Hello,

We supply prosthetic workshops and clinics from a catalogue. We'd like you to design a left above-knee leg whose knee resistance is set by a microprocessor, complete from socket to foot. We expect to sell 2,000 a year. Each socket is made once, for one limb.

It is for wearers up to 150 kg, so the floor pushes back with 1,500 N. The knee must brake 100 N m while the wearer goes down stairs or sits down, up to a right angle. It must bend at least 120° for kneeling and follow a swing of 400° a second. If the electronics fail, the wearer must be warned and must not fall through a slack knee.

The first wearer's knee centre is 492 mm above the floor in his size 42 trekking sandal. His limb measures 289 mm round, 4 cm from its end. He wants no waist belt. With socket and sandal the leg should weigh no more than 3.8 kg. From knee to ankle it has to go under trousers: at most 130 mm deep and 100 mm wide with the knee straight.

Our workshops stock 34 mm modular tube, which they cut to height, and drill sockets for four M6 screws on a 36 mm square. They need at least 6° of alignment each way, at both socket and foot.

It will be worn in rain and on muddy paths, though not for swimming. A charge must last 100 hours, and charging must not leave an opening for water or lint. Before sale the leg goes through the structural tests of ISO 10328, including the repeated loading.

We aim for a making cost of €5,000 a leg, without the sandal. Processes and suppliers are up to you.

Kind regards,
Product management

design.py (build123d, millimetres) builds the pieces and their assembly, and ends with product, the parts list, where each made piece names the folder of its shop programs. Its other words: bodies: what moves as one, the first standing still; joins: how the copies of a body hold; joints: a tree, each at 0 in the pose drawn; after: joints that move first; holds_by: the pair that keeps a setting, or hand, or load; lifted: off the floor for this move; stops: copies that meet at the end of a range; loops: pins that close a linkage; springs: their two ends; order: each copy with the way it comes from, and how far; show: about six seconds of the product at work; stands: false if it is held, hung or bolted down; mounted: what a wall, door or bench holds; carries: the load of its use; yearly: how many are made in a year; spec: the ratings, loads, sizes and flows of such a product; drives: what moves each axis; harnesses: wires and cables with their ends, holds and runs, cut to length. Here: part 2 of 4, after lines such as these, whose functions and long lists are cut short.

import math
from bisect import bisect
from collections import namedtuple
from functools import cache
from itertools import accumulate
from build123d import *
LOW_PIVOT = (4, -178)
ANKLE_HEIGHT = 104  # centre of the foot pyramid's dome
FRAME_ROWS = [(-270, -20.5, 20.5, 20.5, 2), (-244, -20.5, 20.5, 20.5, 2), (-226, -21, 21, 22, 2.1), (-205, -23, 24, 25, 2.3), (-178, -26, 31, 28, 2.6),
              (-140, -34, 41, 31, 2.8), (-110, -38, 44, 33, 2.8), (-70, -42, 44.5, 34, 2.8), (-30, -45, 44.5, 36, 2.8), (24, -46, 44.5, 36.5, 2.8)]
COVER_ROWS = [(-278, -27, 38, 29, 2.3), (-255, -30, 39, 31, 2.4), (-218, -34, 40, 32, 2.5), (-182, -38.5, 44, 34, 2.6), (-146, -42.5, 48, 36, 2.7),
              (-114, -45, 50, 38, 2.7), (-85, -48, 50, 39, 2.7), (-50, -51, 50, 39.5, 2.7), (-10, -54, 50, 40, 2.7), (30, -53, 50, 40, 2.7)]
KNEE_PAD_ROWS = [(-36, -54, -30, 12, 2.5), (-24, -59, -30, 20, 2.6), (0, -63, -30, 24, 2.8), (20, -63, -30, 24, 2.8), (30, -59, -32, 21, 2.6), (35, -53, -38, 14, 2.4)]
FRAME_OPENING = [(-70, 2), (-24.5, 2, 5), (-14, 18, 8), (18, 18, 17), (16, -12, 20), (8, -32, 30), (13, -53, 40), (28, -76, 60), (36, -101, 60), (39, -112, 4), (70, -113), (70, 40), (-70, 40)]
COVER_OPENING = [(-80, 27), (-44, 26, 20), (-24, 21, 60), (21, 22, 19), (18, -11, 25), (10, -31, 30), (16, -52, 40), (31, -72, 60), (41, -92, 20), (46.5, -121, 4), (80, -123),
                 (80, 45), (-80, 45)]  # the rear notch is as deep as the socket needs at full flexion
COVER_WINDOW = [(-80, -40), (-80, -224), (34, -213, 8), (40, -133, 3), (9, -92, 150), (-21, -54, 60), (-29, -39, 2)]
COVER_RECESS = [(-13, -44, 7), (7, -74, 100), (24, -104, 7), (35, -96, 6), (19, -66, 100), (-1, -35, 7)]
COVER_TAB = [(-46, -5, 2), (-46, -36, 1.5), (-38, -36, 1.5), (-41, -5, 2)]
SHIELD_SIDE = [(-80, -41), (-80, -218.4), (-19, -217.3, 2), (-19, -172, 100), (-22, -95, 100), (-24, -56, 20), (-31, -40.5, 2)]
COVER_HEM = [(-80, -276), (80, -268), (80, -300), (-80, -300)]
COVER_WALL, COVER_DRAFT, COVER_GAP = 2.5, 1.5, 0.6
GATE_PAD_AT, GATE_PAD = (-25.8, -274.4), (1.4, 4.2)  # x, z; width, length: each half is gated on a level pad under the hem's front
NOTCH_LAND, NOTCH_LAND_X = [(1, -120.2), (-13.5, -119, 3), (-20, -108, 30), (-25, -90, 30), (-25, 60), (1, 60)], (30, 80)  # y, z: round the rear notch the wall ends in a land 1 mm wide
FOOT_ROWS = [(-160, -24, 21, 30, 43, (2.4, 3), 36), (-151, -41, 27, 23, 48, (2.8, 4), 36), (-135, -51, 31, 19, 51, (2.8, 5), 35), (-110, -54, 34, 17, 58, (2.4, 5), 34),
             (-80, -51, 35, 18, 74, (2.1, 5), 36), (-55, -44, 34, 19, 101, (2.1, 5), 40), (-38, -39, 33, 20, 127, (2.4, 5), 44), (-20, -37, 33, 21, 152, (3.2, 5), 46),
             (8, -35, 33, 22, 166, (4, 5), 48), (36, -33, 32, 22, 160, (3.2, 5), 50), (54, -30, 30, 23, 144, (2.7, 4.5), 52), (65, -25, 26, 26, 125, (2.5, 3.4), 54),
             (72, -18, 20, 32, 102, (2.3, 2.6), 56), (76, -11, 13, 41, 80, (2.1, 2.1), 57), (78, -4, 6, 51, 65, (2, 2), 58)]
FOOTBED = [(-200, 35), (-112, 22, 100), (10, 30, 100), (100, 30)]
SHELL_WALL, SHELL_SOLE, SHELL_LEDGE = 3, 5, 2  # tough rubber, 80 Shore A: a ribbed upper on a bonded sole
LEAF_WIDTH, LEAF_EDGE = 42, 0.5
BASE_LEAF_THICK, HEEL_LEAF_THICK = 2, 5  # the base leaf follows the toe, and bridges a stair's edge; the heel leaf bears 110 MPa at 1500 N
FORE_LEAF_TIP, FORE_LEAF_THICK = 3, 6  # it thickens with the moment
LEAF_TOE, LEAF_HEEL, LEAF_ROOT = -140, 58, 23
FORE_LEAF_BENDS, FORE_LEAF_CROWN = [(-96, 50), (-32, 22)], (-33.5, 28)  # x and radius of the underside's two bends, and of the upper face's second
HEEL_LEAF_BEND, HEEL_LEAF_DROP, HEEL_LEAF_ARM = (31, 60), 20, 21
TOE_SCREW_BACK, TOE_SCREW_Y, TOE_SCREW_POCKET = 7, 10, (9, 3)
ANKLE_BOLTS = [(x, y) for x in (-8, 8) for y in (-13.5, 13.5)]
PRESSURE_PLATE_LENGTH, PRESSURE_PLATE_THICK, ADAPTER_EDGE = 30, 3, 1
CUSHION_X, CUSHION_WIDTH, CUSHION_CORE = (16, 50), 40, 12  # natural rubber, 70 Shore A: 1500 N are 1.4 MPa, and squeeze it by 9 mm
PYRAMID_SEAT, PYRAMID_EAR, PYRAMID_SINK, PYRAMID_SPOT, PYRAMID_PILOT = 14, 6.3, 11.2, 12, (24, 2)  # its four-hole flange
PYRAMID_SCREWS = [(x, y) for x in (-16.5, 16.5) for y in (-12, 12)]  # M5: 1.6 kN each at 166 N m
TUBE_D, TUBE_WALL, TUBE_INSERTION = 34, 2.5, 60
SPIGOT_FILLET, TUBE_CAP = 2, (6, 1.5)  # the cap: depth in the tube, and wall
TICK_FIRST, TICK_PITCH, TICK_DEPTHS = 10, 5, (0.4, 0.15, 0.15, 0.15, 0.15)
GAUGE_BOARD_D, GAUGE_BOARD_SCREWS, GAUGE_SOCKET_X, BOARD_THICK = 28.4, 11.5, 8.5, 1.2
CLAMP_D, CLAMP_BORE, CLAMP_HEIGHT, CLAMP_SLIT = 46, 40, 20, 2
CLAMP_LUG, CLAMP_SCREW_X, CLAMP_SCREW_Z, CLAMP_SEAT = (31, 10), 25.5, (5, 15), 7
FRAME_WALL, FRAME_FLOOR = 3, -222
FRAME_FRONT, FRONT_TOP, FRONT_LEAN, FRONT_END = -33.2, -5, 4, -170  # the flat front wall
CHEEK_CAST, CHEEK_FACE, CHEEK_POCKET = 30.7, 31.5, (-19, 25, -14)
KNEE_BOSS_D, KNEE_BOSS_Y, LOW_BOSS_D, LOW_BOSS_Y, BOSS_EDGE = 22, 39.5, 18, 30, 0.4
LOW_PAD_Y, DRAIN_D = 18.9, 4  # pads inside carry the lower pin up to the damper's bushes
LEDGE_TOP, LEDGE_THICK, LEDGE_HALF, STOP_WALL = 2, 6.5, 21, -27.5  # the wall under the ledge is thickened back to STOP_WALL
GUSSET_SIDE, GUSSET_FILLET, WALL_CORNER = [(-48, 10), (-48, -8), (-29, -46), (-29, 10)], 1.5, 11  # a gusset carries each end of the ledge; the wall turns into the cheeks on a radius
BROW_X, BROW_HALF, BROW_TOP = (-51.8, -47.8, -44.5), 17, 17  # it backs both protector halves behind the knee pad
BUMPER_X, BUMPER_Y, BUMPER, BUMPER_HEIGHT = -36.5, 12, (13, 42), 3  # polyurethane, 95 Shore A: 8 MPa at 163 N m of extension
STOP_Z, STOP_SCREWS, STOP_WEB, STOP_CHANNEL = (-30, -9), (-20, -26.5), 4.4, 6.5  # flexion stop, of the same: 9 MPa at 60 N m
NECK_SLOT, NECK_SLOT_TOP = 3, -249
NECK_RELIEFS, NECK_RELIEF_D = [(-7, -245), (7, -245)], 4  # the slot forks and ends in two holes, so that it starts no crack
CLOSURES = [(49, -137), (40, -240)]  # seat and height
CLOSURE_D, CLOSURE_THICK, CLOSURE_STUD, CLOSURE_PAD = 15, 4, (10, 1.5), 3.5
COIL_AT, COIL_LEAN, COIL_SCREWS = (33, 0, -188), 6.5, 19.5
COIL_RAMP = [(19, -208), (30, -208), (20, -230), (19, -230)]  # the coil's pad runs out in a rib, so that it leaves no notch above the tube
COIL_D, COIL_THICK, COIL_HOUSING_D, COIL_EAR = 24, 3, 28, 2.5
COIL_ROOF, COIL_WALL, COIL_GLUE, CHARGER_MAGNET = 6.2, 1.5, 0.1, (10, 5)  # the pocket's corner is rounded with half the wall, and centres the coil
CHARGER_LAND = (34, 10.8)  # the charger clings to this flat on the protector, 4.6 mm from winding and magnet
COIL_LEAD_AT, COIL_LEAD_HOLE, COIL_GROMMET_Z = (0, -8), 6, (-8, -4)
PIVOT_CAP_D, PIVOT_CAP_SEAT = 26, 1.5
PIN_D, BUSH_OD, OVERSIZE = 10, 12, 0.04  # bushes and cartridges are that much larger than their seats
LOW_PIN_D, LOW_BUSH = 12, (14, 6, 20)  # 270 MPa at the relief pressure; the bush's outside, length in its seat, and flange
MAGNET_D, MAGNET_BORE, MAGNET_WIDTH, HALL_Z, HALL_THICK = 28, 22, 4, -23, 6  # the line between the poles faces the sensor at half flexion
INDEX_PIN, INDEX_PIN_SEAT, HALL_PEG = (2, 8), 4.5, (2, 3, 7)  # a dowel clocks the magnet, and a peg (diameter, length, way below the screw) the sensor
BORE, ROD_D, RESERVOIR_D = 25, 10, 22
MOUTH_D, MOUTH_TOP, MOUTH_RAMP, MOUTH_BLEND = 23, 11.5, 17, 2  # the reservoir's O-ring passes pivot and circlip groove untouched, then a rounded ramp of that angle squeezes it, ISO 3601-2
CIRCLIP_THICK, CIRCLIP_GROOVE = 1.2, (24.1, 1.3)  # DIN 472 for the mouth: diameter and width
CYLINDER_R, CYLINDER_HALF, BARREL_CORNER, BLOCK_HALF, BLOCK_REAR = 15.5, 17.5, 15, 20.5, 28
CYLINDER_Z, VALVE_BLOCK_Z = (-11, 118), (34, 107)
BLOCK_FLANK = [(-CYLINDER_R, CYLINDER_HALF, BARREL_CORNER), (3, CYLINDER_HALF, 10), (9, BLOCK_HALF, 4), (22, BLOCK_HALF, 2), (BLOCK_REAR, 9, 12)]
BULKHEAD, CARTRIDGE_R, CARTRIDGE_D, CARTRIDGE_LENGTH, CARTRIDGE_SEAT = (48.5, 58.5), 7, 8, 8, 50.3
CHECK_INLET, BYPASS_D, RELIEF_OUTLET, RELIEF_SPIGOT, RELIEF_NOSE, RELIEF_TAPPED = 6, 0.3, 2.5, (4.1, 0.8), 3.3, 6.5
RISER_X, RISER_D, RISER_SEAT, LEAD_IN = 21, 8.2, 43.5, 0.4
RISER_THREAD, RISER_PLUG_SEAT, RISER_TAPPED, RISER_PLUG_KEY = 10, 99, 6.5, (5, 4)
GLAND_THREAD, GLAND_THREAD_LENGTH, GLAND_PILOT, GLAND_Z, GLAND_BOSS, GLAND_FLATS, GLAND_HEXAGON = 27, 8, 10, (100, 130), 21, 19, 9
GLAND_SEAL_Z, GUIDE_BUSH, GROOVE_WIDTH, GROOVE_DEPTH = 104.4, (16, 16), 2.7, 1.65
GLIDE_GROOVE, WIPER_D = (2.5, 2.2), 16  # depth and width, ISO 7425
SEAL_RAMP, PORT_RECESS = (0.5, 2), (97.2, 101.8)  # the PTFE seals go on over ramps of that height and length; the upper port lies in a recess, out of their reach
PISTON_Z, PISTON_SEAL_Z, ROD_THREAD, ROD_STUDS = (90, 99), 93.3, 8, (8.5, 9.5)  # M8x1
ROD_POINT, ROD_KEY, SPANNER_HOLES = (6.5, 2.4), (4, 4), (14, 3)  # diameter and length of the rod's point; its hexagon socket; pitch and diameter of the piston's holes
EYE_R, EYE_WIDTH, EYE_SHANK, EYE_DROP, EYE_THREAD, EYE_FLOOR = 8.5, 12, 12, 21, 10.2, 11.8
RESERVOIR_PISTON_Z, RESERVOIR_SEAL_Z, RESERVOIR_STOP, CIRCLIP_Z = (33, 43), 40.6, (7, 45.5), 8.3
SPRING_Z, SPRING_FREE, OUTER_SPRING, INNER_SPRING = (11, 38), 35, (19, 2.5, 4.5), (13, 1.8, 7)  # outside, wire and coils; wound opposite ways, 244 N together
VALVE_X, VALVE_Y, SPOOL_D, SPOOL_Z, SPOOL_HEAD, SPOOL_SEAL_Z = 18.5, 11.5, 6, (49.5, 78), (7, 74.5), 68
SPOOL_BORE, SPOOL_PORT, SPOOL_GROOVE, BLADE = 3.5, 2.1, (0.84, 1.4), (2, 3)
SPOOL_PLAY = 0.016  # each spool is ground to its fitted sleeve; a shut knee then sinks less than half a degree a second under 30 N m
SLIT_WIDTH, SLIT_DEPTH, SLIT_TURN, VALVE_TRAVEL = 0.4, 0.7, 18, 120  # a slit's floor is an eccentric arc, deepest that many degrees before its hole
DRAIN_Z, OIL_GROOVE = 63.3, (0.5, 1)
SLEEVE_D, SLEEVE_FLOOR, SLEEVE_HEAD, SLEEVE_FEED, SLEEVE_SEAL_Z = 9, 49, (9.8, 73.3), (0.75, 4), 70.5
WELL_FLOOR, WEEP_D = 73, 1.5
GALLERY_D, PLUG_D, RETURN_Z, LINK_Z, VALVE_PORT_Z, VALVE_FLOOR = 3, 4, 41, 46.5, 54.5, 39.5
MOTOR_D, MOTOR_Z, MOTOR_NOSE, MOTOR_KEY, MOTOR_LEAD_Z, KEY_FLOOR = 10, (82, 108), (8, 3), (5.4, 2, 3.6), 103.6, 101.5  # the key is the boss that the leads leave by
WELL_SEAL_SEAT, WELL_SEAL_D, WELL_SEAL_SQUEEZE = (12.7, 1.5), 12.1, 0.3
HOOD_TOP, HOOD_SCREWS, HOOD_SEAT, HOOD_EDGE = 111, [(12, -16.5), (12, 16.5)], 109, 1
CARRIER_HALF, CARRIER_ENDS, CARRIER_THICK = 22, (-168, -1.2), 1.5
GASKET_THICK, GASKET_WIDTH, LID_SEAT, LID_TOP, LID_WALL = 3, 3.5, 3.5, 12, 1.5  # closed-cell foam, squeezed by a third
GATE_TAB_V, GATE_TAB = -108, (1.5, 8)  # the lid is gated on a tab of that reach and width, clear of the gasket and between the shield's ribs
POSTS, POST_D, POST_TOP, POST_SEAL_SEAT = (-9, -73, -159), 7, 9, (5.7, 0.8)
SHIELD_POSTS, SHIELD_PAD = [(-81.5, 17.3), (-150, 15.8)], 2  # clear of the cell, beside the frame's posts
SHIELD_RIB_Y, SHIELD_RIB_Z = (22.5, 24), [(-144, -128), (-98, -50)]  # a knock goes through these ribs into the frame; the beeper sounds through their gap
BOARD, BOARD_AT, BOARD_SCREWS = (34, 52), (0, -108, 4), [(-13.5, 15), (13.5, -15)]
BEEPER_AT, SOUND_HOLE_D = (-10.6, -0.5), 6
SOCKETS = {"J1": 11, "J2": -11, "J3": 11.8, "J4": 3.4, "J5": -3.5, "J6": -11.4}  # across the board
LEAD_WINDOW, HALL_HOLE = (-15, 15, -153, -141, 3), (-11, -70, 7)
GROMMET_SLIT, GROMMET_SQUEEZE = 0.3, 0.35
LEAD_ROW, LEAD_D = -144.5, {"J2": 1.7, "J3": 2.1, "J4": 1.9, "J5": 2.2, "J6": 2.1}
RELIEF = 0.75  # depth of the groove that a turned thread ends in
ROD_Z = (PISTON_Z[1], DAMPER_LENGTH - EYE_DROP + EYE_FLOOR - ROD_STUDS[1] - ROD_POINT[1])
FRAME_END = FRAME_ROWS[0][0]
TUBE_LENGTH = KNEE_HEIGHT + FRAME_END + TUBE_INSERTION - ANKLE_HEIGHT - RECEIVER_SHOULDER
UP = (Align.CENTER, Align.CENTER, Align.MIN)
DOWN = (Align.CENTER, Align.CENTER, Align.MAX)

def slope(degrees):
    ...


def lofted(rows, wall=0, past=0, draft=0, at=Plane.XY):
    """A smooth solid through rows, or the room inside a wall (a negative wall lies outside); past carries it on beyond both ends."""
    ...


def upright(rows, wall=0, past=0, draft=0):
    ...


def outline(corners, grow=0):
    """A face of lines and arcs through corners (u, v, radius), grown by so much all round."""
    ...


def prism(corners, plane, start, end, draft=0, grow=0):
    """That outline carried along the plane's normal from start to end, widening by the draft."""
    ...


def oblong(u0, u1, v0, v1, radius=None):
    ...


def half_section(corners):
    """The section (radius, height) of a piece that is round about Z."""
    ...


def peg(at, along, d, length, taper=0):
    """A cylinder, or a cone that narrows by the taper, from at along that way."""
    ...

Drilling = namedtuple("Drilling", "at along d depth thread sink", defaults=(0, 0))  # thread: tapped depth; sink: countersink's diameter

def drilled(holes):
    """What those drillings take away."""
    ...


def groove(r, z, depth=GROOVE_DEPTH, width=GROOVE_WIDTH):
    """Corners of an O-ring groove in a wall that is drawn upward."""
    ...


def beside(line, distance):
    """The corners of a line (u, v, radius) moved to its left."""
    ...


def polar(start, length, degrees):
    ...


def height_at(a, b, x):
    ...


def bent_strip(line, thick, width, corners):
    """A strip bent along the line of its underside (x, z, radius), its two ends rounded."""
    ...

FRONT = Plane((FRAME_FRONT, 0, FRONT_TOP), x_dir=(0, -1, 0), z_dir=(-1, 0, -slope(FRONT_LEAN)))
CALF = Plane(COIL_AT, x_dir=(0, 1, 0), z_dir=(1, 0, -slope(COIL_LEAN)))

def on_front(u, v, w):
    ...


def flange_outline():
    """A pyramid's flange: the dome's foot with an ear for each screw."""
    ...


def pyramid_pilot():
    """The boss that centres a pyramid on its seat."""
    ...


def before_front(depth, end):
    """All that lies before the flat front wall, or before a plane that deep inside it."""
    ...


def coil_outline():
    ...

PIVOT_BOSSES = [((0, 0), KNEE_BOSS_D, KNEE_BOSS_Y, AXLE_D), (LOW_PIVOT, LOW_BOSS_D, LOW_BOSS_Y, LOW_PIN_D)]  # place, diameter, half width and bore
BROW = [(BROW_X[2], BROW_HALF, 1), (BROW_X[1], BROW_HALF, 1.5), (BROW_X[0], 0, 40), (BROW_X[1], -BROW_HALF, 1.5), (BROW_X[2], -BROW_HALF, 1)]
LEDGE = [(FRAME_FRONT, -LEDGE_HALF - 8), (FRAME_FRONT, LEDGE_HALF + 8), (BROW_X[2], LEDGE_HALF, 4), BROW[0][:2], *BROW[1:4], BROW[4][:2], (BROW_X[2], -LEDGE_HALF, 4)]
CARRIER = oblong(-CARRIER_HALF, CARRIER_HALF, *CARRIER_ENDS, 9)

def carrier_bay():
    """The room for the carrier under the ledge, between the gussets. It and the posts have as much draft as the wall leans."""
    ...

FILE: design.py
@cache
def frame_bodies():
    """The casting's outside, and the room in it."""
    with BuildPart() as outside:
        add(upright(FRAME_ROWS))
        add(before_front(0, FRONT_END) - prism(GUSSET_SIDE, Plane.XZ, -70, 70), mode=Mode.SUBTRACT)
        add(carrier_bay(), mode=Mode.SUBTRACT)
        add(prism(FRAME_OPENING, Plane.XZ, -60, 60), mode=Mode.SUBTRACT)
        add(prism(LEDGE, Plane.XY, LEDGE_TOP - LEDGE_THICK, LEDGE_TOP))
        add(prism(BROW, Plane.XY, LEDGE_TOP, BROW_TOP))
        add([peg((x, -half, z), (0, 1, 0), d, 2 * half) for (x, z), d, half, _ in PIVOT_BOSSES])
        add([peg(on_front(0, v, POST_TOP), -FRONT.z_dir, POST_D, POST_TOP + 1, -FRONT_LEAN) for v in POSTS])
        add([peg((seat - CLOSURE_PAD, 0, z), (-1, 0, 0), 8, 20) for seat, z in CLOSURES])
        add(prism(coil_outline(), CALF, -12, 0))
        add(prism(COIL_RAMP, Plane.XZ, -4, 4))
    with BuildPart() as room:
        add(upright(FRAME_ROWS, FRAME_WALL, 1))
        add(before_front(FRAME_WALL, -300) & prism(oblong(-60, -TUBE_D / 2 - 0.3, -300, 40), Plane.XZ, -50, 50), mode=Mode.SUBTRACT)
        add(prism(oblong(STOP_WALL, 70, -CHEEK_CAST, CHEEK_CAST, WALL_CORNER), Plane.XY, FRAME_FLOOR, 22), mode=Mode.INTERSECT)
        pad = oblong(LOW_PIVOT[0] - LOW_BOSS_D / 2, LOW_PIVOT[0] + LOW_BOSS_D / 2, FRAME_END, LOW_PIVOT[1] + LOW_BOSS_D / 2, LOW_BOSS_D / 2 - 0.5)
        add([prism(pad, Plane.XZ, side * LOW_PAD_Y, side * CHEEK_FACE) for side in (-1, 1)], mode=Mode.SUBTRACT)
    return outside.part, room.part


FRAME_HOLES = [
    *[Drilling(on_front(0, v, POST_TOP), -FRONT.z_dir, 3, 8, 6) for v in POSTS],
    *[Drilling((seat - CLOSURE_PAD, 0, z), (-1, 0, 0), 3, 10, 8) for seat, z in CLOSURES],
    *[Drilling(CALF.from_local_coords((0, v, 0)), -CALF.z_dir, 3, 8, 7) for v in (-COIL_SCREWS, COIL_SCREWS)],
    Drilling(CALF.from_local_coords((*COIL_LEAD_AT, 0)), -CALF.z_dir, COIL_LEAD_HOLE, 11),
    *[Drilling((BUMPER_X, y, LEDGE_TOP), (0, 0, -1), 4, 5) for y in (-BUMPER_Y, BUMPER_Y)],
    *[Drilling((FRAME_FRONT + (FRONT_TOP - z) * slope(FRONT_LEAN), 0, z), (1, 0, 0), 3, 8, 6.5) for z in STOP_SCREWS],
    Drilling((0, FRAME_ROWS[-1][3], HALL_Z - HALL_PEG[2]), (0, -1, 0), HALL_PEG[0], 7),
    Drilling((0, FRAME_ROWS[3][3], FRAME_FLOOR + DRAIN_D / 2 + 0.5), (0, -1, 0), DRAIN_D, 8),  # on the inner side, where walking does not bend the wall
]
HALL_SCREW = Drilling((0, 36.3, HALL_Z), (0, -1, 0), 3.4, 7, sink=7.2)


def make_shin_frame():
    outside, room = frame_bodies()
    with BuildPart() as frame:
        add(outside)
        add(room, mode=Mode.SUBTRACT)
        chamfer([face.edge() for face in frame.faces().filter_by(Plane.XZ) if round(abs(face.center().Y), 2) in (KNEE_BOSS_Y, LOW_BOSS_Y)], BOSS_EDGE)
        with BuildSketch(Plane.XY.offset(FRAME_END)):  # takes the 34 mm modular tube
            Circle(TUBE_D / 2 + 0.025)
        extrude(amount=FRAME_FLOOR - FRAME_END + 1, mode=Mode.SUBTRACT)
        with BuildSketch(Plane.XY.offset(FRAME_END)):
            Circle(CLAMP_D / 2)
            Circle(CLAMP_BORE / 2 - 0.02, mode=Mode.SUBTRACT)
        extrude(amount=CLAMP_HEIGHT, mode=Mode.SUBTRACT)
        with BuildSketch(Plane.YZ):
            with Locations((0, FRAME_END)):
                SlotCenterToCenter(2 * (NECK_SLOT_TOP - FRAME_END), NECK_SLOT, rotation=90)
            for y, z in NECK_RELIEFS:
                SlotCenterPoint((y / 2, (z + NECK_SLOT_TOP) / 2), (y, z), NECK_SLOT)
            with Locations(*NECK_RELIEFS):
                Circle(NECK_RELIEF_D / 2)
        extrude(amount=CLAMP_D / 2, mode=Mode.SUBTRACT)
        add(prism(oblong(*CHEEK_POCKET[:2], -CHEEK_FACE, CHEEK_FACE, 6.5), Plane.XY, CHEEK_POCKET[2], 25), mode=Mode.SUBTRACT)
        add(drilled([Drilling((x, side * half, z), (0, -side, 0), d, half, sink=d + 2 * LEAD_IN) for (x, z), _, half, d in PIVOT_BOSSES for side in (-1, 1)]), mode=Mode.SUBTRACT)
        with BuildSketch(FRONT):
            add(outline(oblong(*LEAD_WINDOW)))
            with Locations(HALL_HOLE[:2]):
                Circle(HALL_HOLE[2] / 2)
        extrude(amount=-FRAME_WALL - 1, mode=Mode.SUBTRACT)
        add(drilled([*FRAME_HOLES, HALL_SCREW]), mode=Mode.SUBTRACT)
    return frame.part


def clamp_outline():
    with BuildSketch() as plan:
        Circle(CLAMP_D / 2)
        Rectangle(CLAMP_LUG[0], 2 * CLAMP_LUG[1], align=(Align.MIN, Align.CENTER))
        fillet(plan.vertices().filter_by(lambda v: 0 < v.X < CLAMP_LUG[0] - 1), 4.5)
        fillet(plan.vertices().group_by(Axis.X)[-1], 2)
    return plan.face()


def make_tube_clamp():
    with BuildPart() as clamp:
        extrude(clamp_outline(), CLAMP_HEIGHT, dir=(0, 0, 1))
        Cylinder(CLAMP_BORE / 2, CLAMP_HEIGHT, align=UP, mode=Mode.SUBTRACT)
        Box(CLAMP_LUG[0], CLAMP_SLIT, CLAMP_HEIGHT, align=(Align.MIN, Align.CENTER, Align.MIN), mode=Mode.SUBTRACT)
        for z in CLAMP_SCREW_Z:
            add([peg((CLAMP_SCREW_X, y, z), (0, 1, 0), d, 20) for y, d in ((CLAMP_SEAT, 9), (0, 5.5), (-15, 5))], mode=Mode.SUBTRACT)
    return clamp.part


def ticks():
    """Height and depth of the marks of the tube's length scale."""
    return [(z, TICK_DEPTHS[k % len(TICK_DEPTHS)]) for k, z in enumerate(range(TICK_FIRST, TUBE_LENGTH - 2, TICK_PITCH))]


def make_tube():
    r, bore = TUBE_D / 2, TUBE_D / 2 - TUBE_WALL
    with BuildPart() as tube:  # its lower end clears the receiver's fillet
        revolve(half_section([(bore + SPIGOT_FILLET - 0.1, 0), (r, 0), (r, TUBE_LENGTH - 0.5), (r - 0.5, TUBE_LENGTH), (bore, TUBE_LENGTH), (bore, SPIGOT_FILLET - 0.1)]))
        with Locations(*[(depth - TUBE_D / 2, 0, z) for z, depth in ticks()]):
            Box(1, 12, 1, align=(Align.MAX, Align.CENTER, Align.CENTER), mode=Mode.SUBTRACT)
    return tube.part


def make_tube_cap():
    """It keeps the water that runs down the frame out of the sensor tube. The lead is pushed into its hole through a slit, which the tube squeezes shut."""
    (deep, wall), r = TUBE_CAP, TUBE_D / 2 - TUBE_WALL + GROMMET_SQUEEZE
    with BuildPart() as cap:
        revolve(half_section([(LEAD_D["J4"] / 2, -wall), (r - 2 * wall, -wall), (r - 2 * wall, -deep), (r - 0.8, -deep), (r, 1.5 - deep), (r, 0), (TUBE_D / 2 - 0.8, 0), (TUBE_D / 2 - 0.8, wall, 1),
                              (LEAD_D["J4"] / 2, wall)]))
        Box(TUBE_D / 2, GROMMET_SLIT, 2 * deep, align=(Align.MIN, Align.CENTER, Align.CENTER), mode=Mode.SUBTRACT)
    return cap.part


# ---------------------------------------------------------------- damper
# Flexion: lower chamber, flexion valve, return gallery, then check valve and riser to the upper chamber.
# Extension: upper chamber, riser, extension valve, reservoir, check valve to the lower chamber.
# It holds 25 cm3 of mineral oil ISO VG 22, under 6 bar from the reservoir's springs: a check valve takes 1.6 bar at 450 degrees a second, so neither chamber draws a void.
# That pressure also drives the rod out with 50 N, which straightens the knee against 20 N of seal friction.
# At the relief valve's 200 bar it brakes with 208 N m when straight, 180 at 60 degrees, 133 at 75 and 73 at 90; fully open, with 6 N m at 450 degrees a second.
# The crank passes its dead centre at 106 degrees; beyond that, in kneeling, the valves swap their jobs, and the bypass in the riser's check valve keeps the rod side from locking.
# With the extension valve shut, 20 N m straighten the knee through that bypass at 22 degrees a second.
# Filling: an M3 screw through the spring cap holds the reservoir piston where it is drawn; oil goes in at the filler under vacuum until it runs clear from the riser.
# Riser plug and filler screw are then shut and the hood is fitted; taking the M3 screw out sets the pressure.

VALVES = [(VALVE_X, -VALVE_Y), (VALVE_X, VALVE_Y)]  # flexion, extension
VALVE_ANGLE = math.degrees(math.atan2(VALVE_Y, VALVE_X))
SPOOL_TURNS, MOTOR_TURNS = (-VALVE_ANGLE, 90), (180, 0)  # each cross hole in line with its gallery, and each key outward
CHECK_AT, RELIEF_AT = (polar((0, 0), CARTRIDGE_R, turn - VALVE_ANGLE) for turn in (90, -90))
CYLINDER_SECTION = [(x, -y, r) for x, y, r in BLOCK_FLANK] + BLOCK_FLANK[::-1]
BARREL = oblong(-CYLINDER_R, CYLINDER_R, -CYLINDER_HALF, CYLINDER_HALF, BARREL_CORNER)
EARS = oblong(-CYLINDER_R, CYLINDER_R, CYLINDER_Z[0], 20, 10)


def from_front(valve, z):
    """A gallery from the barrel's front, across its axis, to a valve."""
    way, skin = Vector(*valve).normalized(), (CYLINDER_R + CYLINDER_HALF) / 2 + 0.1
    return Drilling(Vector(0, 0, z) - way * skin, way, GALLERY_D, round(skin + math.hypot(*valve) - 1, 1))


GALLERIES = [
    from_front(VALVES[0], VALVE_PORT_Z),  # lower chamber to flexion valve
    from_front(VALVES[1], LINK_Z),  # return side to reservoir
    Drilling((VALVE_X, BLOCK_HALF, VALVE_PORT_Z), (0, -1, 0), GALLERY_D, BLOCK_HALF - 0.5),  # riser to extension valve
    Drilling((VALVE_X, BLOCK_HALF, RETURN_Z), (0, -1, 0), GALLERY_D, BLOCK_HALF + VALVE_Y - 1),  # return gallery
]
PLUG_SEATS = [Drilling(gallery.at, gallery.along, PLUG_D, PLUG_D) for gallery in GALLERIES]  # the step takes the force that sets the plug
LOWER_PORT = Drilling((0, 0, BULKHEAD[1]), (0, 0, -1), GALLERY_D, BULKHEAD[1] - VALVE_PORT_Z)
UPPER_PORT = Drilling((BORE / 2, 0, GLAND_Z[0]), Vector(1, 0, -1).normalized(), GALLERY_D, 10)  # drilled through the cylinder's mouth into the riser
FILL_PORT = Drilling((RISER_X, 0, VALVE_BLOCK_Z[0]), (0, 0, 1), 5, 9, 7.5)
WEEP_HOLES = [Drilling((*polar(at, 7.3, side * 27.5), WELL_FLOOR + WEEP_D / 2), (*polar((0, 0), -1, side * 27.5), 0), WEEP_D, 2.5) for at, side in zip(VALVES, (-1, 1))]  # they drain the motors' wells
HOOD_HOLES = [Drilling((x, y, VALVE_BLOCK_Z[1]), (0, 0, -1), 2, 6, 4.7) for x, y in HOOD_SCREWS]

# Stepped holes from above: diameters and floors
RISER = [(CHECK_INLET, VALVE_FLOOR), (CARTRIDGE_D - 0.2, RISER_SEAT), (RISER_D, RISER_SEAT + CARTRIDGE_LENGTH), (RISER_THREAD - 1, RISER_PLUG_SEAT),
         (CARTRIDGE_D, RISER_SEAT + 0.5), (RISER_THREAD, VALVE_BLOCK_Z[1] - RISER_TAPPED)]
CHECK_SEAT = [(CHECK_INLET, BULKHEAD[0] - 0.5), (CARTRIDGE_D - 0.2, CARTRIDGE_SEAT), (CARTRIDGE_D, CARTRIDGE_SEAT + 0.5)]
RELIEF_SEAT = [(RELIEF_OUTLET, BULKHEAD[0] - 0.5), (CARTRIDGE_D - 1, CARTRIDGE_SEAT), (CARTRIDGE_D, BULKHEAD[1] - RELIEF_TAPPED)]
VALVE_SEAT = [(SPOOL_D, VALVE_FLOOR), (MOTOR_D + 0.2, WELL_FLOOR), (SLEEVE_D - 0.2, SLEEVE_FLOOR), (SLEEVE_D, SLEEVE_FLOOR + 0.5)]

# The bore's wall from the piston's seal up to the gland's thread: radius and height
BORE_MOUTH = [(BORE / 2 + step * SEAL_RAMP[0], z) for step, z in ((0, PORT_RECESS[0] - SEAL_RAMP[1]), (1, PORT_RECESS[0]), (1, PORT_RECESS[1]), (0, PORT_RECESS[1] + SEAL_RAMP[1] / 2),
                                                                  (0, CYLINDER_Z[1] - GLAND_PILOT - SEAL_RAMP[1]), (1, CYLINDER_Z[1] - GLAND_PILOT))]
# The ramp from the mouth into the reservoir's bore, likewise
RESERVOIR_RAMP = [(MOUTH_D / 2, MOUTH_TOP), (RESERVOIR_D / 2, MOUTH_TOP + (MOUTH_D - RESERVOIR_D) / 2 / slope(MOUTH_RAMP), MOUTH_BLEND)]


def stepped(at, top, steps):
    return [peg((*at, top), (0, 0, -1), d, top - floor) for d, floor in steps]


def make_cylinder():
    (low, top), deck = CYLINDER_Z, VALVE_BLOCK_Z[1]
    with BuildPart() as body:
        add(prism(BARREL, Plane.XY, low, 0) & prism(EARS, Plane.XZ, -20, 20))
        add(prism(BARREL, Plane.XY, 0, VALVE_BLOCK_Z[0]))
        add(prism(CYLINDER_SECTION, Plane.XY, *VALVE_BLOCK_Z))
        with Locations((0, 0, top)):
            Cylinder(CYLINDER_R - 0.2, top - VALVE_BLOCK_Z[1], align=DOWN)
        revolve(half_section([(0, BULKHEAD[1]), (BORE / 2, BULKHEAD[1]), *BORE_MOUTH, (GLAND_THREAD / 2 - 0.5, top - GLAND_THREAD_LENGTH - 0.5),
                              (GLAND_THREAD / 2, top - GLAND_THREAD_LENGTH - 0.5), (GLAND_THREAD / 2, top), (0, top)]), mode=Mode.SUBTRACT)
        revolve(half_section([(0, low), (MOUTH_D / 2, low), *groove(MOUTH_D / 2, CIRCLIP_Z + CIRCLIP_GROOVE[1] / 2, (MOUTH_D - CIRCLIP_GROOVE[0]) / 2, CIRCLIP_GROOVE[1]),
                              *RESERVOIR_RAMP, (RESERVOIR_D / 2, BULKHEAD[0]), (0, BULKHEAD[0])]), mode=Mode.SUBTRACT)
        add(stepped(CHECK_AT, BULKHEAD[1], CHECK_SEAT) + stepped(RELIEF_AT, BULKHEAD[1], RELIEF_SEAT) + stepped((RISER_X, 0), deck, RISER), mode=Mode.SUBTRACT)
        for at in VALVES:  # the cone leads the sleeve's seal in
            add([*stepped(at, deck, VALVE_SEAT), peg((*at, WELL_FLOOR), (0, 0, -1), MOTOR_D, 1, 45), peg((*at, deck), (0, 0, -1), *WELL_SEAL_SEAT)], mode=Mode.SUBTRACT)
        with BuildSketch(Plane.XY.offset(deck)):  # slots that clock the motors
            with Locations((VALVE_X, -BLOCK_HALF), (VALVE_X, BLOCK_HALF)):
                Rectangle(MOTOR_KEY[0] + 0.1, 2 * (BLOCK_HALF - VALVE_Y))
        extrude(amount=KEY_FLOOR - deck, mode=Mode.SUBTRACT)
        with Locations(Plane.XZ):
            Cylinder(LOW_BUSH[0] / 2, 2 * CYLINDER_HALF, mode=Mode.SUBTRACT)
        add(drilled([*GALLERIES, LOWER_PORT, FILL_PORT, *WEEP_HOLES, *HOOD_HOLES]), mode=Mode.SUBTRACT)
        add([peg(Vector(hole.at) - Vector(hole.along) * 2, hole.along, hole.d, hole.depth + 2) for hole in (*PLUG_SEATS, UPPER_PORT)], mode=Mode.SUBTRACT)
    return body.part


def make_gland():
    """The rod seal is pushed in straight from below; the guide bush then closes its groove."""
    (low, top), (bush, long), (deep, wide) = GLAND_Z, GUIDE_BUSH, GLIDE_GROOVE
    seat, r, thread = CYLINDER_Z[1], BORE / 2 - 0.04, GLAND_THREAD / 2
    with BuildPart() as gland:
        revolve(half_section([(0, low), (r - 2, low), (r, low + 2), *groove(r, GLAND_SEAL_Z, GROOVE_DEPTH - 0.04), (r, seat - GLAND_THREAD_LENGTH), (thread, seat - GLAND_THREAD_LENGTH + 1),
                              *groove(thread, seat - 1, RELIEF, 2)[:3], (CYLINDER_R - 0.5, seat), (CYLINDER_R - 0.5, seat + 1.2), (CYLINDER_R - 1.3, seat + 2), (GLAND_BOSS / 2, seat + 2),
                              (GLAND_BOSS / 2, top - 1), (GLAND_BOSS / 2 - 1, top), (0, top)]))
        revolve(half_section([(0, low), (bush / 2 + LEAD_IN, low), (bush / 2, low + LEAD_IN), (bush / 2, low + long), (ROD_D / 2 + deep, low + long, 0.2), (ROD_D / 2 + deep, low + long + wide),
                              (ROD_D / 2 + 0.1, low + long + wide), (ROD_D / 2 + 0.1, top - 3), (WIPER_D / 2, top - 3), (WIPER_D / 2, top), (0, top)]), mode=Mode.SUBTRACT)
        with Locations((0, 0, top)), PolarLocations(GLAND_FLATS / 2 + 2, 6):  # for a 19 mm spanner
            Box(4, GLAND_BOSS / 2, GLAND_HEXAGON, align=DOWN, mode=Mode.SUBTRACT)
    return gland.part


PISTON_HOLES = [Drilling((side * SPANNER_HOLES[0] / 2, 0, PISTON_Z[0]), (0, 0, 1), SPANNER_HOLES[1], SPANNER_HOLES[1]) for side in (-1, 1)]  # for a pin spanner


def make_piston():
    (low, top), r = PISTON_Z, BORE / 2 - 0.04
    with BuildPart() as piston:
        revolve(half_section([(ROD_THREAD / 2, low), (r - 0.5, low), (r, low + 1), *groove(r, PISTON_SEAL_Z, GLIDE_GROOVE[0] - 0.04, GLIDE_GROOVE[1]), (r, top - 1), (r - 0.5, top), (ROD_THREAD / 2, top)]))
        add(drilled(PISTON_HOLES), mode=Mode.SUBTRACT)
    return piston.part


def turned_piston_rod():
    """The gland goes on over the ramp at its upper end. Its point bears on the floor of the eye's hole."""
    (low, top), r, stud, point = ROD_Z, ROD_D / 2 - 0.015, ROD_THREAD / 2, ROD_POINT[0] / 2
    tip = top + ROD_STUDS[1] + ROD_POINT[1]
    with BuildPart() as rod:
        revolve(half_section([(0, low - ROD_STUDS[0]), (stud - 0.7, low - ROD_STUDS[0]), (stud, low - ROD_STUDS[0] + 0.7), *groove(stud, low - 0.75, RELIEF, 1.5)[:3], (r - 0.2, low), (r, low + 0.8),
                              (r, top - SEAL_RAMP[1]), (r - SEAL_RAMP[0], top), *groove(stud, top + 0.75, RELIEF, 1.5)[1:], (stud, top + ROD_STUDS[1] - 0.7), (point, top + ROD_STUDS[1]), (point, tip), (0, tip)]))
    return rod.part


def make_piston_rod():
    with BuildPart() as rod:
        add(turned_piston_rod())
        with BuildSketch(Plane.XY.offset(ROD_Z[0] - ROD_STUDS[0])):  # a key holds it while piston and eye are tightened
            RegularPolygon(ROD_KEY[0] / 2, 6, major_radius=False)
        extrude(amount=ROD_KEY[1], mode=Mode.SUBTRACT)
    return rod.part


def eye_outline():
    with BuildSketch() as plan:
        Circle(EYE_R)
        Rectangle(EYE_SHANK, EYE_DROP, align=(Align.CENTER, Align.MAX))
        fillet(plan.vertices().filter_by(lambda v: -EYE_R < v.Y < -1), 5)
    return plan.face()


def make_rod_eye():
    with BuildPart() as eye:
        extrude(eye_outline(), EYE_WIDTH / 2, both=True)
        Cylinder(BUSH_OD / 2, EYE_WIDTH, mode=Mode.SUBTRACT)
        add([peg((0, -EYE_DROP, 0), (0, 1, 0), d, deep) for d, deep in ((ROD_THREAD, EYE_THREAD), (ROD_THREAD - 1, EYE_FLOOR))], mode=Mode.SUBTRACT)
    return eye.part


HOLD_BACK = Drilling((0, 0, SPRING_Z[1]), (0, 0, 1), 3, 5.5, 4.5)


def make_reservoir_piston():
    """Its boss meets the bulkhead before it can cover a port; the thread holds it back for filling."""
    (low, top), r, pocket, (boss, stop) = RESERVOIR_PISTON_Z, RESERVOIR_D / 2 - 0.04, OUTER_SPRING[0] / 2 + 0.25, RESERVOIR_STOP
    with BuildPart() as piston:
        revolve(half_section([(0, SPRING_Z[1]), (pocket, SPRING_Z[1]), (pocket, low), (r - 0.4, low), (r, low + 0.8), *groove(r, RESERVOIR_SEAL_Z, GROOVE_DEPTH - 0.04), (r, top - 0.4), (r - 0.3, top),
                              (boss / 2, top), (boss / 2, stop), (0, stop)]))
        add(drilled([HOLD_BACK]), mode=Mode.SUBTRACT)
    return piston.part


def make_spring_cap():
    low, seat, r, guide = CIRCLIP_Z + CIRCLIP_THICK, SPRING_Z[0], MOUTH_D / 2 - 0.1, INNER_SPRING[0] / 2 - INNER_SPRING[1] - 0.2
    with BuildPart() as cap:  # the hole vents the spring room
        revolve(half_section([(1.7, low), (r, low), (r, seat - 0.4), (r - 0.4, seat), (guide, seat), (guide, seat + 2.5), (guide - 0.5, seat + 3), (1.7, seat + 3)]))
    return cap.part


def make_spring(outside, wire):
    return sleeve(outside - 2 * wire, outside, SPRING_Z[1] - SPRING_Z[0])


RISER_PLUG_THREAD = (VALVE_BLOCK_Z[1] - RISER_TAPPED + 1.5, VALVE_BLOCK_Z[1] - 0.2)


def turned_riser_plug():
    """Its cone seals on the riser's edge."""
    (low, top), r, edge, seat = RISER_PLUG_THREAD, RISER_THREAD / 2, RISER_D / 2, RISER_PLUG_SEAT
    with BuildPart() as plug:
        revolve(half_section([(0, seat - 0.8), (edge - 0.4, seat - 0.8), (edge + 0.2, seat + 0.4), (edge + 0.2, low), (r, low + 0.7), (r, top - 0.5), (r - 0.5, top), (0, top)]))
    return plug.part


def make_riser_plug():
    with BuildPart() as plug:
        add(turned_riser_plug())
        with BuildSketch(Plane.XY.offset(RISER_PLUG_THREAD[1])):
            RegularPolygon(RISER_PLUG_KEY[0] / 2, 6, major_radius=False)
        extrude(amount=-RISER_PLUG_KEY[1], mode=Mode.SUBTRACT)
    return plug.part


SLIT_CENTRE = polar((0, 0), -SLIT_DEPTH, SLIT_TURN)
SPOOL_HOLES = [Drilling((SPOOL_D / 2, 0, z), (-1, 0, 0), d, SPOOL_D + 1) for z, d in ((VALVE_PORT_Z, SPOOL_PORT), (DRAIN_Z, 0.8))]


def make_valve_spool():
    """Its two holes meter the swing, up to 41 degrees. Two tapering slits then meter the stance: at 60 degrees a second, 19 N m at 71 degrees and 150 at 90. From 99 on it is shut.
    All openings lie in opposite pairs, so that the oil does not press it on its sleeve. A drained groove keeps the pressure off the seal.
    The motor comes to each setting from the open side, so that the play of gears and blade does not count."""
    (low, top), r, (head, neck) = SPOOL_Z, (SPOOL_D - SPOOL_PLAY) / 2, SPOOL_HEAD
    with BuildSketch() as slit:
        Rectangle(SPOOL_D, SPOOL_D, align=(Align.MIN, Align.MAX))
        with Locations(SLIT_CENTRE):
            Circle(SPOOL_D / 2, mode=Mode.SUBTRACT)
    with BuildPart() as spool:
        revolve(half_section([(0, DRAIN_Z + 0.7), (SPOOL_BORE / 2, DRAIN_Z + 0.7), (SPOOL_BORE / 2, low), (r - 0.3, low), (r, low + 0.6), *groove(r, DRAIN_Z, *OIL_GROOVE),
                              *groove(r, SPOOL_SEAL_Z, *SPOOL_GROOVE), (r, neck + 0.1), (head / 2, neck + 0.1), (head / 2, top - 0.3), (head / 2 - 0.3, top), (0, top)]))
        with Locations((0, 0, top)):
            Box(head, *BLADE, align=DOWN, mode=Mode.SUBTRACT)
        add(drilled(SPOOL_HOLES), mode=Mode.SUBTRACT)
        with BuildSketch(Plane.XY.offset(VALVE_PORT_Z)), PolarLocations(0, 2):
            add(slit.sketch)
        extrude(amount=SLIT_WIDTH / 2, both=True, mode=Mode.SUBTRACT)
    return spool.part


SLEEVE_HOLES = [Drilling((d / 2, 0, z), (-1, 0, 0), hole, d + 1) for d, z, hole in ((SLEEVE_D + OVERSIZE - 2 * SLEEVE_FEED[0], VALVE_PORT_Z, SPOOL_PORT), (SLEEVE_HEAD[0], SPOOL_HEAD[1] + WEEP_D, WEEP_D))]

def make_valve_sleeve():
    """The groove round it feeds both ports from one gallery. Its head centres the motor, and is drained."""
    (head, neck), r, top, cone = SLEEVE_HEAD, (SLEEVE_D + OVERSIZE / 2) / 2, MOTOR_Z[0], SPOOL_HEAD[1]
    with BuildPart() as bush:
        revolve(half_section([(SPOOL_D / 2, SLEEVE_FLOOR), (r - 0.3, SLEEVE_FLOOR), (r, SLEEVE_FLOOR + 1), *groove(r, VALVE_PORT_Z, *SLEEVE_FEED), *groove(r, SLEEVE_SEAL_Z, *SPOOL_GROOVE),
                              (r, neck), (head / 2, neck), (head / 2, top), (MOTOR_NOSE[0] / 2, top), (MOTOR_NOSE[0] / 2, cone + 1), (SPOOL_D / 2, cone - 1)]))
        add(drilled(SLEEVE_HOLES), mode=Mode.SUBTRACT)
    return bush.part


def make_motor_seal():
    """A ring round the motor's top, and a flap that shuts the key's slot. The lead is pushed into its hole through a slit, which a bead of silicone then seals."""
    deck, half, key, face = VALVE_BLOCK_Z[1], MOTOR_KEY[0] / 2 + WELL_SEAL_SQUEEZE, MOTOR_D / 2 + MOTOR_KEY[1] + 0.1, BLOCK_HALF - VALVE_Y
    with BuildPart() as seal:
        with BuildSketch(Plane.XY.offset(deck - WELL_SEAL_SEAT[1])):
            Circle(WELL_SEAL_D / 2)
            Rectangle(2 * half, face, align=(Align.CENTER, Align.MIN))
            Circle(MOTOR_D / 2, mode=Mode.SUBTRACT)
        extrude(amount=WELL_SEAL_SEAT[1] + WELL_SEAL_SQUEEZE)
        with BuildSketch(Plane.XZ.offset(-key)):
            add(outline(oblong(-half, half, KEY_FLOOR - WELL_SEAL_SQUEEZE, deck)))
            with Locations((0, MOTOR_LEAD_Z)):
                Circle(LEAD_D["J3"] / 2, mode=Mode.SUBTRACT)
                Rectangle(GROMMET_SLIT, MOTOR_KEY[2], align=(Align.CENTER, Align.MAX), mode=Mode.SUBTRACT)
        extrude(amount=key - face)
    return seal.part


HOOD_FLANK = [(9, 13.3, 1.5), (9, BLOCK_HALF, 2), *BLOCK_FLANK[3:]]
HOOD_PLAN = [*((x, -y, r) for x, y, r in HOOD_FLANK), *HOOD_FLANK[::-1], (15.6, 6.5, 15), (15.6, -6.5, 15)]


def make_motor_hood():
    low = VALVE_BLOCK_Z[1]
    with BuildPart() as hood:  # it holds both motors down in their wells, and squeezes their seals
        add(prism(HOOD_PLAN, Plane.XY, low, HOOD_TOP))
        fillet(hood.edges().group_by(Axis.Z)[-1], HOOD_EDGE)
        add([peg((*at, low), (0, 0, 1), MOTOR_D + 0.2, MOTOR_Z[1] - low) for at in VALVES], mode=Mode.SUBTRACT)
        for at in HOOD_SCREWS:
            add(stepped(at, HOOD_TOP, [(4.2, HOOD_SEAT), (2.2, low)]), mode=Mode.SUBTRACT)
    return hood.part


# ---------------------------------------------------------------- electronics

def make_carrier():
    with BuildPart() as carrier:
        with BuildSketch():
            add(outline(CARRIER))
            add(outline(oblong(*LEAD_WINDOW)), mode=Mode.SUBTRACT)
            with Locations(HALL_HOLE[:2]):
                Circle(HALL_HOLE[2] / 2, mode=Mode.SUBTRACT)
            with Locations(*[(0, v) for v in POSTS]):
                Circle(POST_D / 2 + 0.8, mode=Mode.SUBTRACT)
        extrude(amount=CARRIER_THICK)
        for u, v in BOARD_SCREWS:
            add(peg((u, BOARD_AT[1] + v, 0), (0, 0, 1), 5.6, BOARD_AT[2], 1.5))
            add(peg((u, BOARD_AT[1] + v, 0), (0, 0, 1), 3, BOARD_AT[2]), mode=Mode.SUBTRACT)
    return carrier.part


def grommet(window, holes):
    """It plugs a window in wall and carrier. Each lead is pushed into its hole (u, v, diameter) through a slit, which a bead of silicone then seals."""
    with BuildPart() as plug:
        add(prism(window, Plane.XY, CARRIER_THICK, -FRAME_WALL, -1, GROMMET_SQUEEZE))
        add(prism(window, Plane.XY, CARRIER_THICK, CARRIER_THICK + 0.8, grow=0.8))
        with BuildSketch():
            for u, v, d in holes:
                with Locations((u, v)):
                    Circle(d / 2)
                    Rectangle(GROMMET_SLIT, 6, align=(Align.CENTER, Align.MIN))
        extrude(amount=5, both=True, mode=Mode.SUBTRACT)
    return plug.part


def make_lead_grommet():
    return grommet(oblong(*LEAD_WINDOW), [(SOCKETS[ref], LEAD_ROW, LEAD_D[ref]) for ref in ("J3", "J4", "J5", "J6")])


def make_sensor_grommet():
    u, v, d = HALL_HOLE
    return grommet(oblong(u - d / 2, u + d / 2, v - d / 2, v + d / 2, d / 2), [(u, v, LEAD_D["J2"])])


def make_lid_gasket():
    with BuildPart() as gasket:
        with BuildSketch():
            add(outline(CARRIER))
            add(outline(CARRIER, -GASKET_WIDTH), mode=Mode.SUBTRACT)
        extrude(amount=GASKET_THICK)
    return gasket.part


def lid_tub(inset):
    """The lid's tub, so far inside its outer skin."""
    tub = prism(CARRIER, Plane.XY, LID_SEAT, LID_TOP - inset, -1.5, LID_WALL - GASKET_WIDTH - inset)
    return tub.fillet(3.5 - inset, tub.edges().group_by(Axis.Z)[-1])


def make_carrier_lid():
    with BuildPart() as lid:
        add(lid_tub(0))
        add(prism(CARRIER, Plane.XY, LID_SEAT, LID_SEAT + LID_WALL))
        with BuildSketch(Plane((CARRIER_HALF, GATE_TAB_V, LID_SEAT))):
            RectangleRounded(2 * GATE_TAB[0], GATE_TAB[1], 1)
        extrude(amount=LID_WALL)
        add(lid_tub(LID_WALL), mode=Mode.SUBTRACT)
        add([peg((0, v, LID_TOP - 1), (0, 0, -1), 8, LID_TOP - 1 - POST_TOP, 5) for v in POSTS])
        add(drilled([Drilling((0, v, LID_TOP), (0, 0, -1), 3.4, 4, sink=6.7) for v in POSTS]), mode=Mode.SUBTRACT)
        add([peg((0, v, POST_TOP), (0, 0, 1), *POST_SEAL_SEAT, 2) for v in POSTS], mode=Mode.SUBTRACT)
        for v, top in SHIELD_POSTS:
            add(peg((0, v, LID_TOP), (0, 0, 1), 7.4, top - LID_TOP, 1.5))
            add(peg((0, v, top), (0, 0, -1), 4, top - LID_TOP + 0.4), mode=Mode.SUBTRACT)
        with Locations((BEEPER_AT[0], BOARD_AT[1] + BEEPER_AT[1], LID_TOP)):  # sound hole, under a splash-proof vent
            Cylinder(SOUND_HOLE_D / 2, LID_WALL, align=DOWN, mode=Mode.SUBTRACT)
    return lid.part


def make_main_board():
    with BuildPart() as board:
        with BuildSketch():
            RectangleRounded(*BOARD, 1)
            with Locations(*BOARD_SCREWS):
                Circle(1.1, mode=Mode.SUBTRACT)
        extrude(amount=BOARD_THICK)
    return board.part


def make_gauge_board():
    with BuildPart() as board:
        with BuildSketch():
            Circle(GAUGE_BOARD_D / 2)
            Circle(2.15, mode=Mode.SUBTRACT)
            with Locations((0, -GAUGE_BOARD_SCREWS), (0, GAUGE_BOARD_SCREWS)):
                Circle(1.1, mode=Mode.SUBTRACT)
        extrude(amount=BOARD_THICK)
    return board.part


def make_coil_grommet():
    with BuildPart() as plug:
        add(peg((0, 0, COIL_GROMMET_Z[0]), (0, 0, 1), COIL_LEAD_HOLE + 2 * GROMMET_SQUEEZE, COIL_GROMMET_Z[1] - COIL_GROMMET_Z[0], 1))
        with BuildSketch():
            Circle(LEAD_D["J5"] / 2)
            Rectangle(GROMMET_SLIT, COIL_LEAD_HOLE, align=(Align.CENTER, Align.MIN))
        extrude(amount=COIL_GROMMET_Z[0], mode=Mode.SUBTRACT)
    return plug.part


def coil_pocket():
    pocket = peg((0, 0, 0), (0, 0, 1), COIL_D + 1.1, COIL_ROOF, 1.5)
    return pocket.fillet(COIL_WALL / 2, pocket.edges().group_by(Axis.Z)[-1])


def make_coil_housing():
    with BuildPart() as housing:
        add(prism(coil_outline(), Plane.XY, 0, COIL_EAR))
        revolve(half_section([(0, 1), (COIL_HOUSING_D / 2 - 0.1, 1), (COIL_HOUSING_D / 2 - 0.3, COIL_ROOF + COIL_WALL, 1.5 * COIL_WALL), (0, COIL_ROOF + COIL_WALL)]))
        add(coil_pocket(), mode=Mode.SUBTRACT)
        with Locations((0, -COIL_SCREWS), (0, COIL_SCREWS)):
            Cylinder(1.7, COIL_EAR, align=UP, mode=Mode.SUBTRACT)
    return housing.part


# ---------------------------------------------------------------- protector

def charger_land(inset):
    """The flat over the charging coil, or the room behind it; it falls by a degree of draft toward the outer side."""
    d, height = CHARGER_LAND
    return peg(CALF.from_local_coords((0, 0, height - inset)), Vector(0, slope(1), 0) - CALF.z_dir, d - 2 * inset, 6)


@cache
def protector_bodies():
    """The outer half's outside with its windows, and the room in it."""
    sideways = lambda corners, grow=0: prism(corners, Plane.XZ, -2, 46, COVER_DRAFT, grow - 1)
    with BuildPart() as outside:
        add(upright(COVER_ROWS, draft=COVER_DRAFT))
        add(prism(oblong(-90, 90, -300, 60), Plane.XZ, 0, 60), mode=Mode.INTERSECT)
        add([sideways(COVER_OPENING), sideways(COVER_WINDOW), sideways(COVER_HEM)], mode=Mode.SUBTRACT)
        skin = outside.faces().filter_by(GeomType.PLANE, reverse=True).sort_by(SortBy.AREA)[-1]
        fillet(skin.edges().filter_by(lambda e: e.center().Y < -0.1), 1.5)
        add(sideways(COVER_RECESS) - upright(COVER_ROWS, 0.8, draft=COVER_DRAFT), mode=Mode.SUBTRACT)
        add(prism(COVER_TAB, Plane.XZ, 10, 40, -COVER_DRAFT, 0.5) & upright(COVER_ROWS, -1.5, draft=COVER_DRAFT))
        revolve(Plane.XY * outline([(0, -36), (15.6, -36), (15, -41.2, 1), (0, -41.2)]), Axis.Y)
        add(peg((0, -KNEE_BOSS_Y, 0), (0, -1, 0), PIVOT_CAP_D + 0.6, 5, -3), mode=Mode.SUBTRACT)
        add(peg((0, -30, 0), (0, -1, 0), KNEE_BOSS_D + 0.4, 15), mode=Mode.SUBTRACT)
        for seat, z in CLOSURES:
            add([peg((seat, 0, z), (-1, 0, 0), CLOSURE_D, CLOSURE_PAD), peg((seat, 0, z), (1, 0, 0), *CLOSURE_STUD)])
            add(peg((seat + 5, 0, z), (-1, 0, 0), 3.4, 12), mode=Mode.SUBTRACT)
        add(charger_land(0))
        (x, z), (wide, long) = GATE_PAD_AT, GATE_PAD
        add(prism(oblong(x - wide / 2, x + wide / 2, z, z + 1), Plane.XZ, -1, long, -0.6))
        add(prism(oblong(-90, 90, -300, 60), Plane.XZ, 0, 60), mode=Mode.INTERSECT)
    with BuildPart() as lips:  # they turn the window's edge in toward the frame
        add(sideways(COVER_WINDOW, COVER_WALL))
        add(upright(FRAME_ROWS, -COVER_GAP), mode=Mode.SUBTRACT)
        add(prism(oblong(-90, -20, -200, 0), Plane.XZ, -5, 24, -COVER_DRAFT), mode=Mode.SUBTRACT)
        add(prism(oblong(10, 60, -219, -120), Plane.XZ, -5, 16, -COVER_DRAFT), mode=Mode.SUBTRACT)
    with BuildPart() as room:
        add(upright(COVER_ROWS, COVER_WALL, 1, COVER_DRAFT))
        add(lips.part, mode=Mode.SUBTRACT)
        add(charger_land(COVER_WALL))
        add(prism(NOTCH_LAND, Plane.YZ, *NOTCH_LAND_X))
        add([prism(oblong(seat - CLOSURE_PAD, 60, z - 4, z + 4), Plane.XZ, -1, 25, COVER_DRAFT, -0.1) for seat, z in CLOSURES], mode=Mode.SUBTRACT)
    return outside.part, room.part


@cache
def make_outer_protector():
    outside, room = protector_bodies()
    with BuildPart() as half:
        add(outside)
        add(room, mode=Mode.SUBTRACT)
    return half.part


def make_inner_protector():
    with BuildPart() as half:
        mirror(make_outer_protector(), Plane.XZ)
    return half.part


def make_closure():
    r, (stud, deep) = CLOSURE_D / 2, CLOSURE_STUD
    with BuildPart() as closure:  # its recess holds the half studs of both protector halves together
        revolve(half_section([(1.7, deep), (stud / 2 + 0.1, deep), (stud / 2 + 0.1, 0), (r, 0), (r, CLOSURE_THICK, 2.5), (3.35, CLOSURE_THICK), (1.7, CLOSURE_THICK - 1.65)]))
    return closure.part


def shield_holes():
    return [peg(on_front(0, v, top + rise), FRONT.z_dir, d, 4, -taper) for v, top in SHIELD_POSTS for rise, d, taper in ((SHIELD_PAD, 6.6, 8), (-1, 3, 6))]


def make_shin_shield():
    with BuildPart() as room:
        add(upright(COVER_ROWS, COVER_WALL, 1, COVER_DRAFT))
        add([peg(on_front(0, v, top), FRONT.z_dir, 9, 3, -10) for v, top in SHIELD_POSTS], mode=Mode.SUBTRACT)
        add([prism(oblong(*(side * y for y in SHIELD_RIB_Y), *ends), Plane.YZ, -22, -55, 0.7) & before_front(0, FRONT_END) for side in (-1, 1) for ends in SHIELD_RIB_Z], mode=Mode.SUBTRACT)
    with BuildPart() as shield:
        add(upright(COVER_ROWS, draft=COVER_DRAFT))
        add(prism(SHIELD_SIDE, Plane.XZ, -50, 50), mode=Mode.INTERSECT)
        add(shield_holes(), mode=Mode.SUBTRACT)
        add(room.part, mode=Mode.SUBTRACT)
    return shield.part


@cache
def knee_pad_bodies():
    """The pad's outside, and the protector that it lies on."""
    return upright(KNEE_PAD_ROWS), upright(COVER_ROWS + [(40, -44, 50, 40, 2.7)], draft=COVER_DRAFT)


def make_knee_pad():
    outside, protector = knee_pad_bodies()
    with BuildPart() as pad:
        add(outside)
        add(protector, mode=Mode.SUBTRACT)
    return pad.part


# ---------------------------------------------------------------- foot

FLOOR = beside(FOOTBED, SHELL_SOLE)
BASE_LEAF = [(LEAF_TOE, height_at(*FLOOR[:2], LEAF_TOE)), *FLOOR[1:3], (LEAF_HEEL, FLOOR[3][1])]
TOE_TIP, TOE_BEND = beside(BASE_LEAF, BASE_LEAF_THICK)[:2]
TOE_RISE = math.degrees(math.atan2(TOE_TIP[1] - TOE_BEND[1], TOE_BEND[0] - TOE_TIP[0]))
FORE_ROOT = ANKLE_HEIGHT - FORE_LEAF_THICK
FORE_LEAF_UNDER = [TOE_TIP, *((x, z, r) for (x, r), z in zip(FORE_LEAF_BENDS, (height_at(TOE_TIP, TOE_BEND, FORE_LEAF_BENDS[0][0]), FORE_ROOT))), (LEAF_ROOT, FORE_ROOT)]
FORE_LEAF = [*FORE_LEAF_UNDER, (LEAF_ROOT, ANKLE_HEIGHT), (FORE_LEAF_CROWN[0], ANKLE_HEIGHT, FORE_LEAF_CROWN[1]), *beside(FORE_LEAF_UNDER, FORE_LEAF_TIP)[1::-1]]
HEEL_ROOT = FORE_ROOT - HEEL_LEAF_THICK
HEEL_LEAF = [(-PRESSURE_PLATE_LENGTH / 2, HEEL_ROOT), (HEEL_LEAF_BEND[0], HEEL_ROOT, HEEL_LEAF_BEND[1]), polar((HEEL_LEAF_BEND[0], HEEL_ROOT), HEEL_LEAF_ARM, -HEEL_LEAF_DROP)]
BASE_LEAF_CORNERS, HEEL_LEAF_CORNERS = (6, 14), (6, 10)
TOE_SCREWS = [Pos(*BASE_LEAF[0][:1], y, BASE_LEAF[0][1]) * Rot(0, TOE_RISE, 0) * Pos(TOE_SCREW_BACK, 0, 0) * Rot(180, 0, 0) for y in (-TOE_SCREW_Y, TOE_SCREW_Y)]
FORE_LEAF_HOLES = [Drilling((s * Pos(0, 0, -BASE_LEAF_THICK)).position, -s.z_axis.direction, 4, FORE_LEAF_TIP + 5, FORE_LEAF_TIP + 3.5) for s in TOE_SCREWS]
FORE_LEAF_HOLES += [Drilling((x, y, ANKLE_HEIGHT), (0, 0, -1), 6.6, FORE_LEAF_THICK + 3) for x, y in ANKLE_BOLTS]


def make_base_leaf():
    with BuildPart() as leaf:
        add(bent_strip(BASE_LEAF, BASE_LEAF_THICK, LEAF_WIDTH, BASE_LEAF_CORNERS))
        with Locations(*TOE_SCREWS):
            Cylinder(2.25, 4 * BASE_LEAF_THICK, mode=Mode.SUBTRACT)
    return leaf.part


def make_forefoot_leaf():
    with BuildPart() as leaf:
        with BuildSketch(Plane.XZ):
            add(outline(FORE_LEAF))
        extrude(amount=LEAF_WIDTH / 2, both=True)
        chamfer(leaf.edges().filter_by(Axis.Y, reverse=True), LEAF_EDGE)
        add(drilled(FORE_LEAF_HOLES), mode=Mode.SUBTRACT)
    return leaf.part


def make_heel_leaf():
    with BuildPart() as leaf:
        add(bent_strip(HEEL_LEAF, HEEL_LEAF_THICK, LEAF_WIDTH, HEEL_LEAF_CORNERS))
        with Locations(*[(x, y, HEEL_ROOT) for x, y in ANKLE_BOLTS]):
            Cylinder(3.3, HEEL_LEAF_THICK, align=UP, mode=Mode.SUBTRACT)
    return leaf.part


def make_heel_cushion():
    floor = BASE_LEAF[-1][1] + BASE_LEAF_THICK
    with BuildPart() as cushion:
        with BuildSketch(Plane.XY.offset(floor)):
            add(outline(oblong(*CUSHION_X, -CUSHION_WIDTH / 2, CUSHION_WIDTH / 2, 8)))
        extrude(amount=HEEL_ROOT, taper=1)
        add(prism([*HEEL_LEAF, (HEEL_LEAF[-1][0], 0), (HEEL_LEAF[0][0], 0)], Plane.XZ, -30, 30), mode=Mode.INTERSECT)
        add([peg((sum(CUSHION_X) / 2, side * (CUSHION_WIDTH + CUSHION_CORE) / 6, HEEL_ROOT), (0, 0, -1), CUSHION_CORE, HEEL_ROOT - floor, 1) for side in (-1, 1)], mode=Mode.SUBTRACT)
    return cushion.part


def make_pressure_plate():
    with BuildPart() as plate:
        with BuildSketch():
            RectangleRounded(PRESSURE_PLATE_LENGTH, LEAF_WIDTH, 6)
            with Locations(*ANKLE_BOLTS):
                Circle(3.3, mode=Mode.SUBTRACT)
        extrude(amount=PRESSURE_PLATE_THICK)
    return plate.part


ADAPTER_HOLES = [Drilling((x, y, 0), (0, 0, 1), 6, PYRAMID_SEAT + 4, PYRAMID_SEAT + 2) for x, y in ANKLE_BOLTS]
ADAPTER_HOLES += [Drilling((x, y, PYRAMID_SEAT), (0, 0, -1), 5, 10.7, 9.3) for x, y in PYRAMID_SCREWS]


def make_foot_adapter():
    with BuildPart() as adapter:  # its lower edge is rounded, so that it does not fret the leaf
        extrude(flange_outline(), PYRAMID_SEAT, dir=(0, 0, 1))
        fillet(adapter.edges().group_by(Axis.Z)[0], ADAPTER_EDGE)
        add(pyramid_pilot())
        add(drilled(ADAPTER_HOLES), mode=Mode.SUBTRACT)
    return adapter.part


@cache
def foot_body(wall=0):
    return lofted([(*row[:5], *row[5], row[6]) for row in FOOT_ROWS], wall)


def above(line, top):
    return prism([*line, (line[-1][0], top), (line[0][0], top)], Plane.XZ, -80, 80)
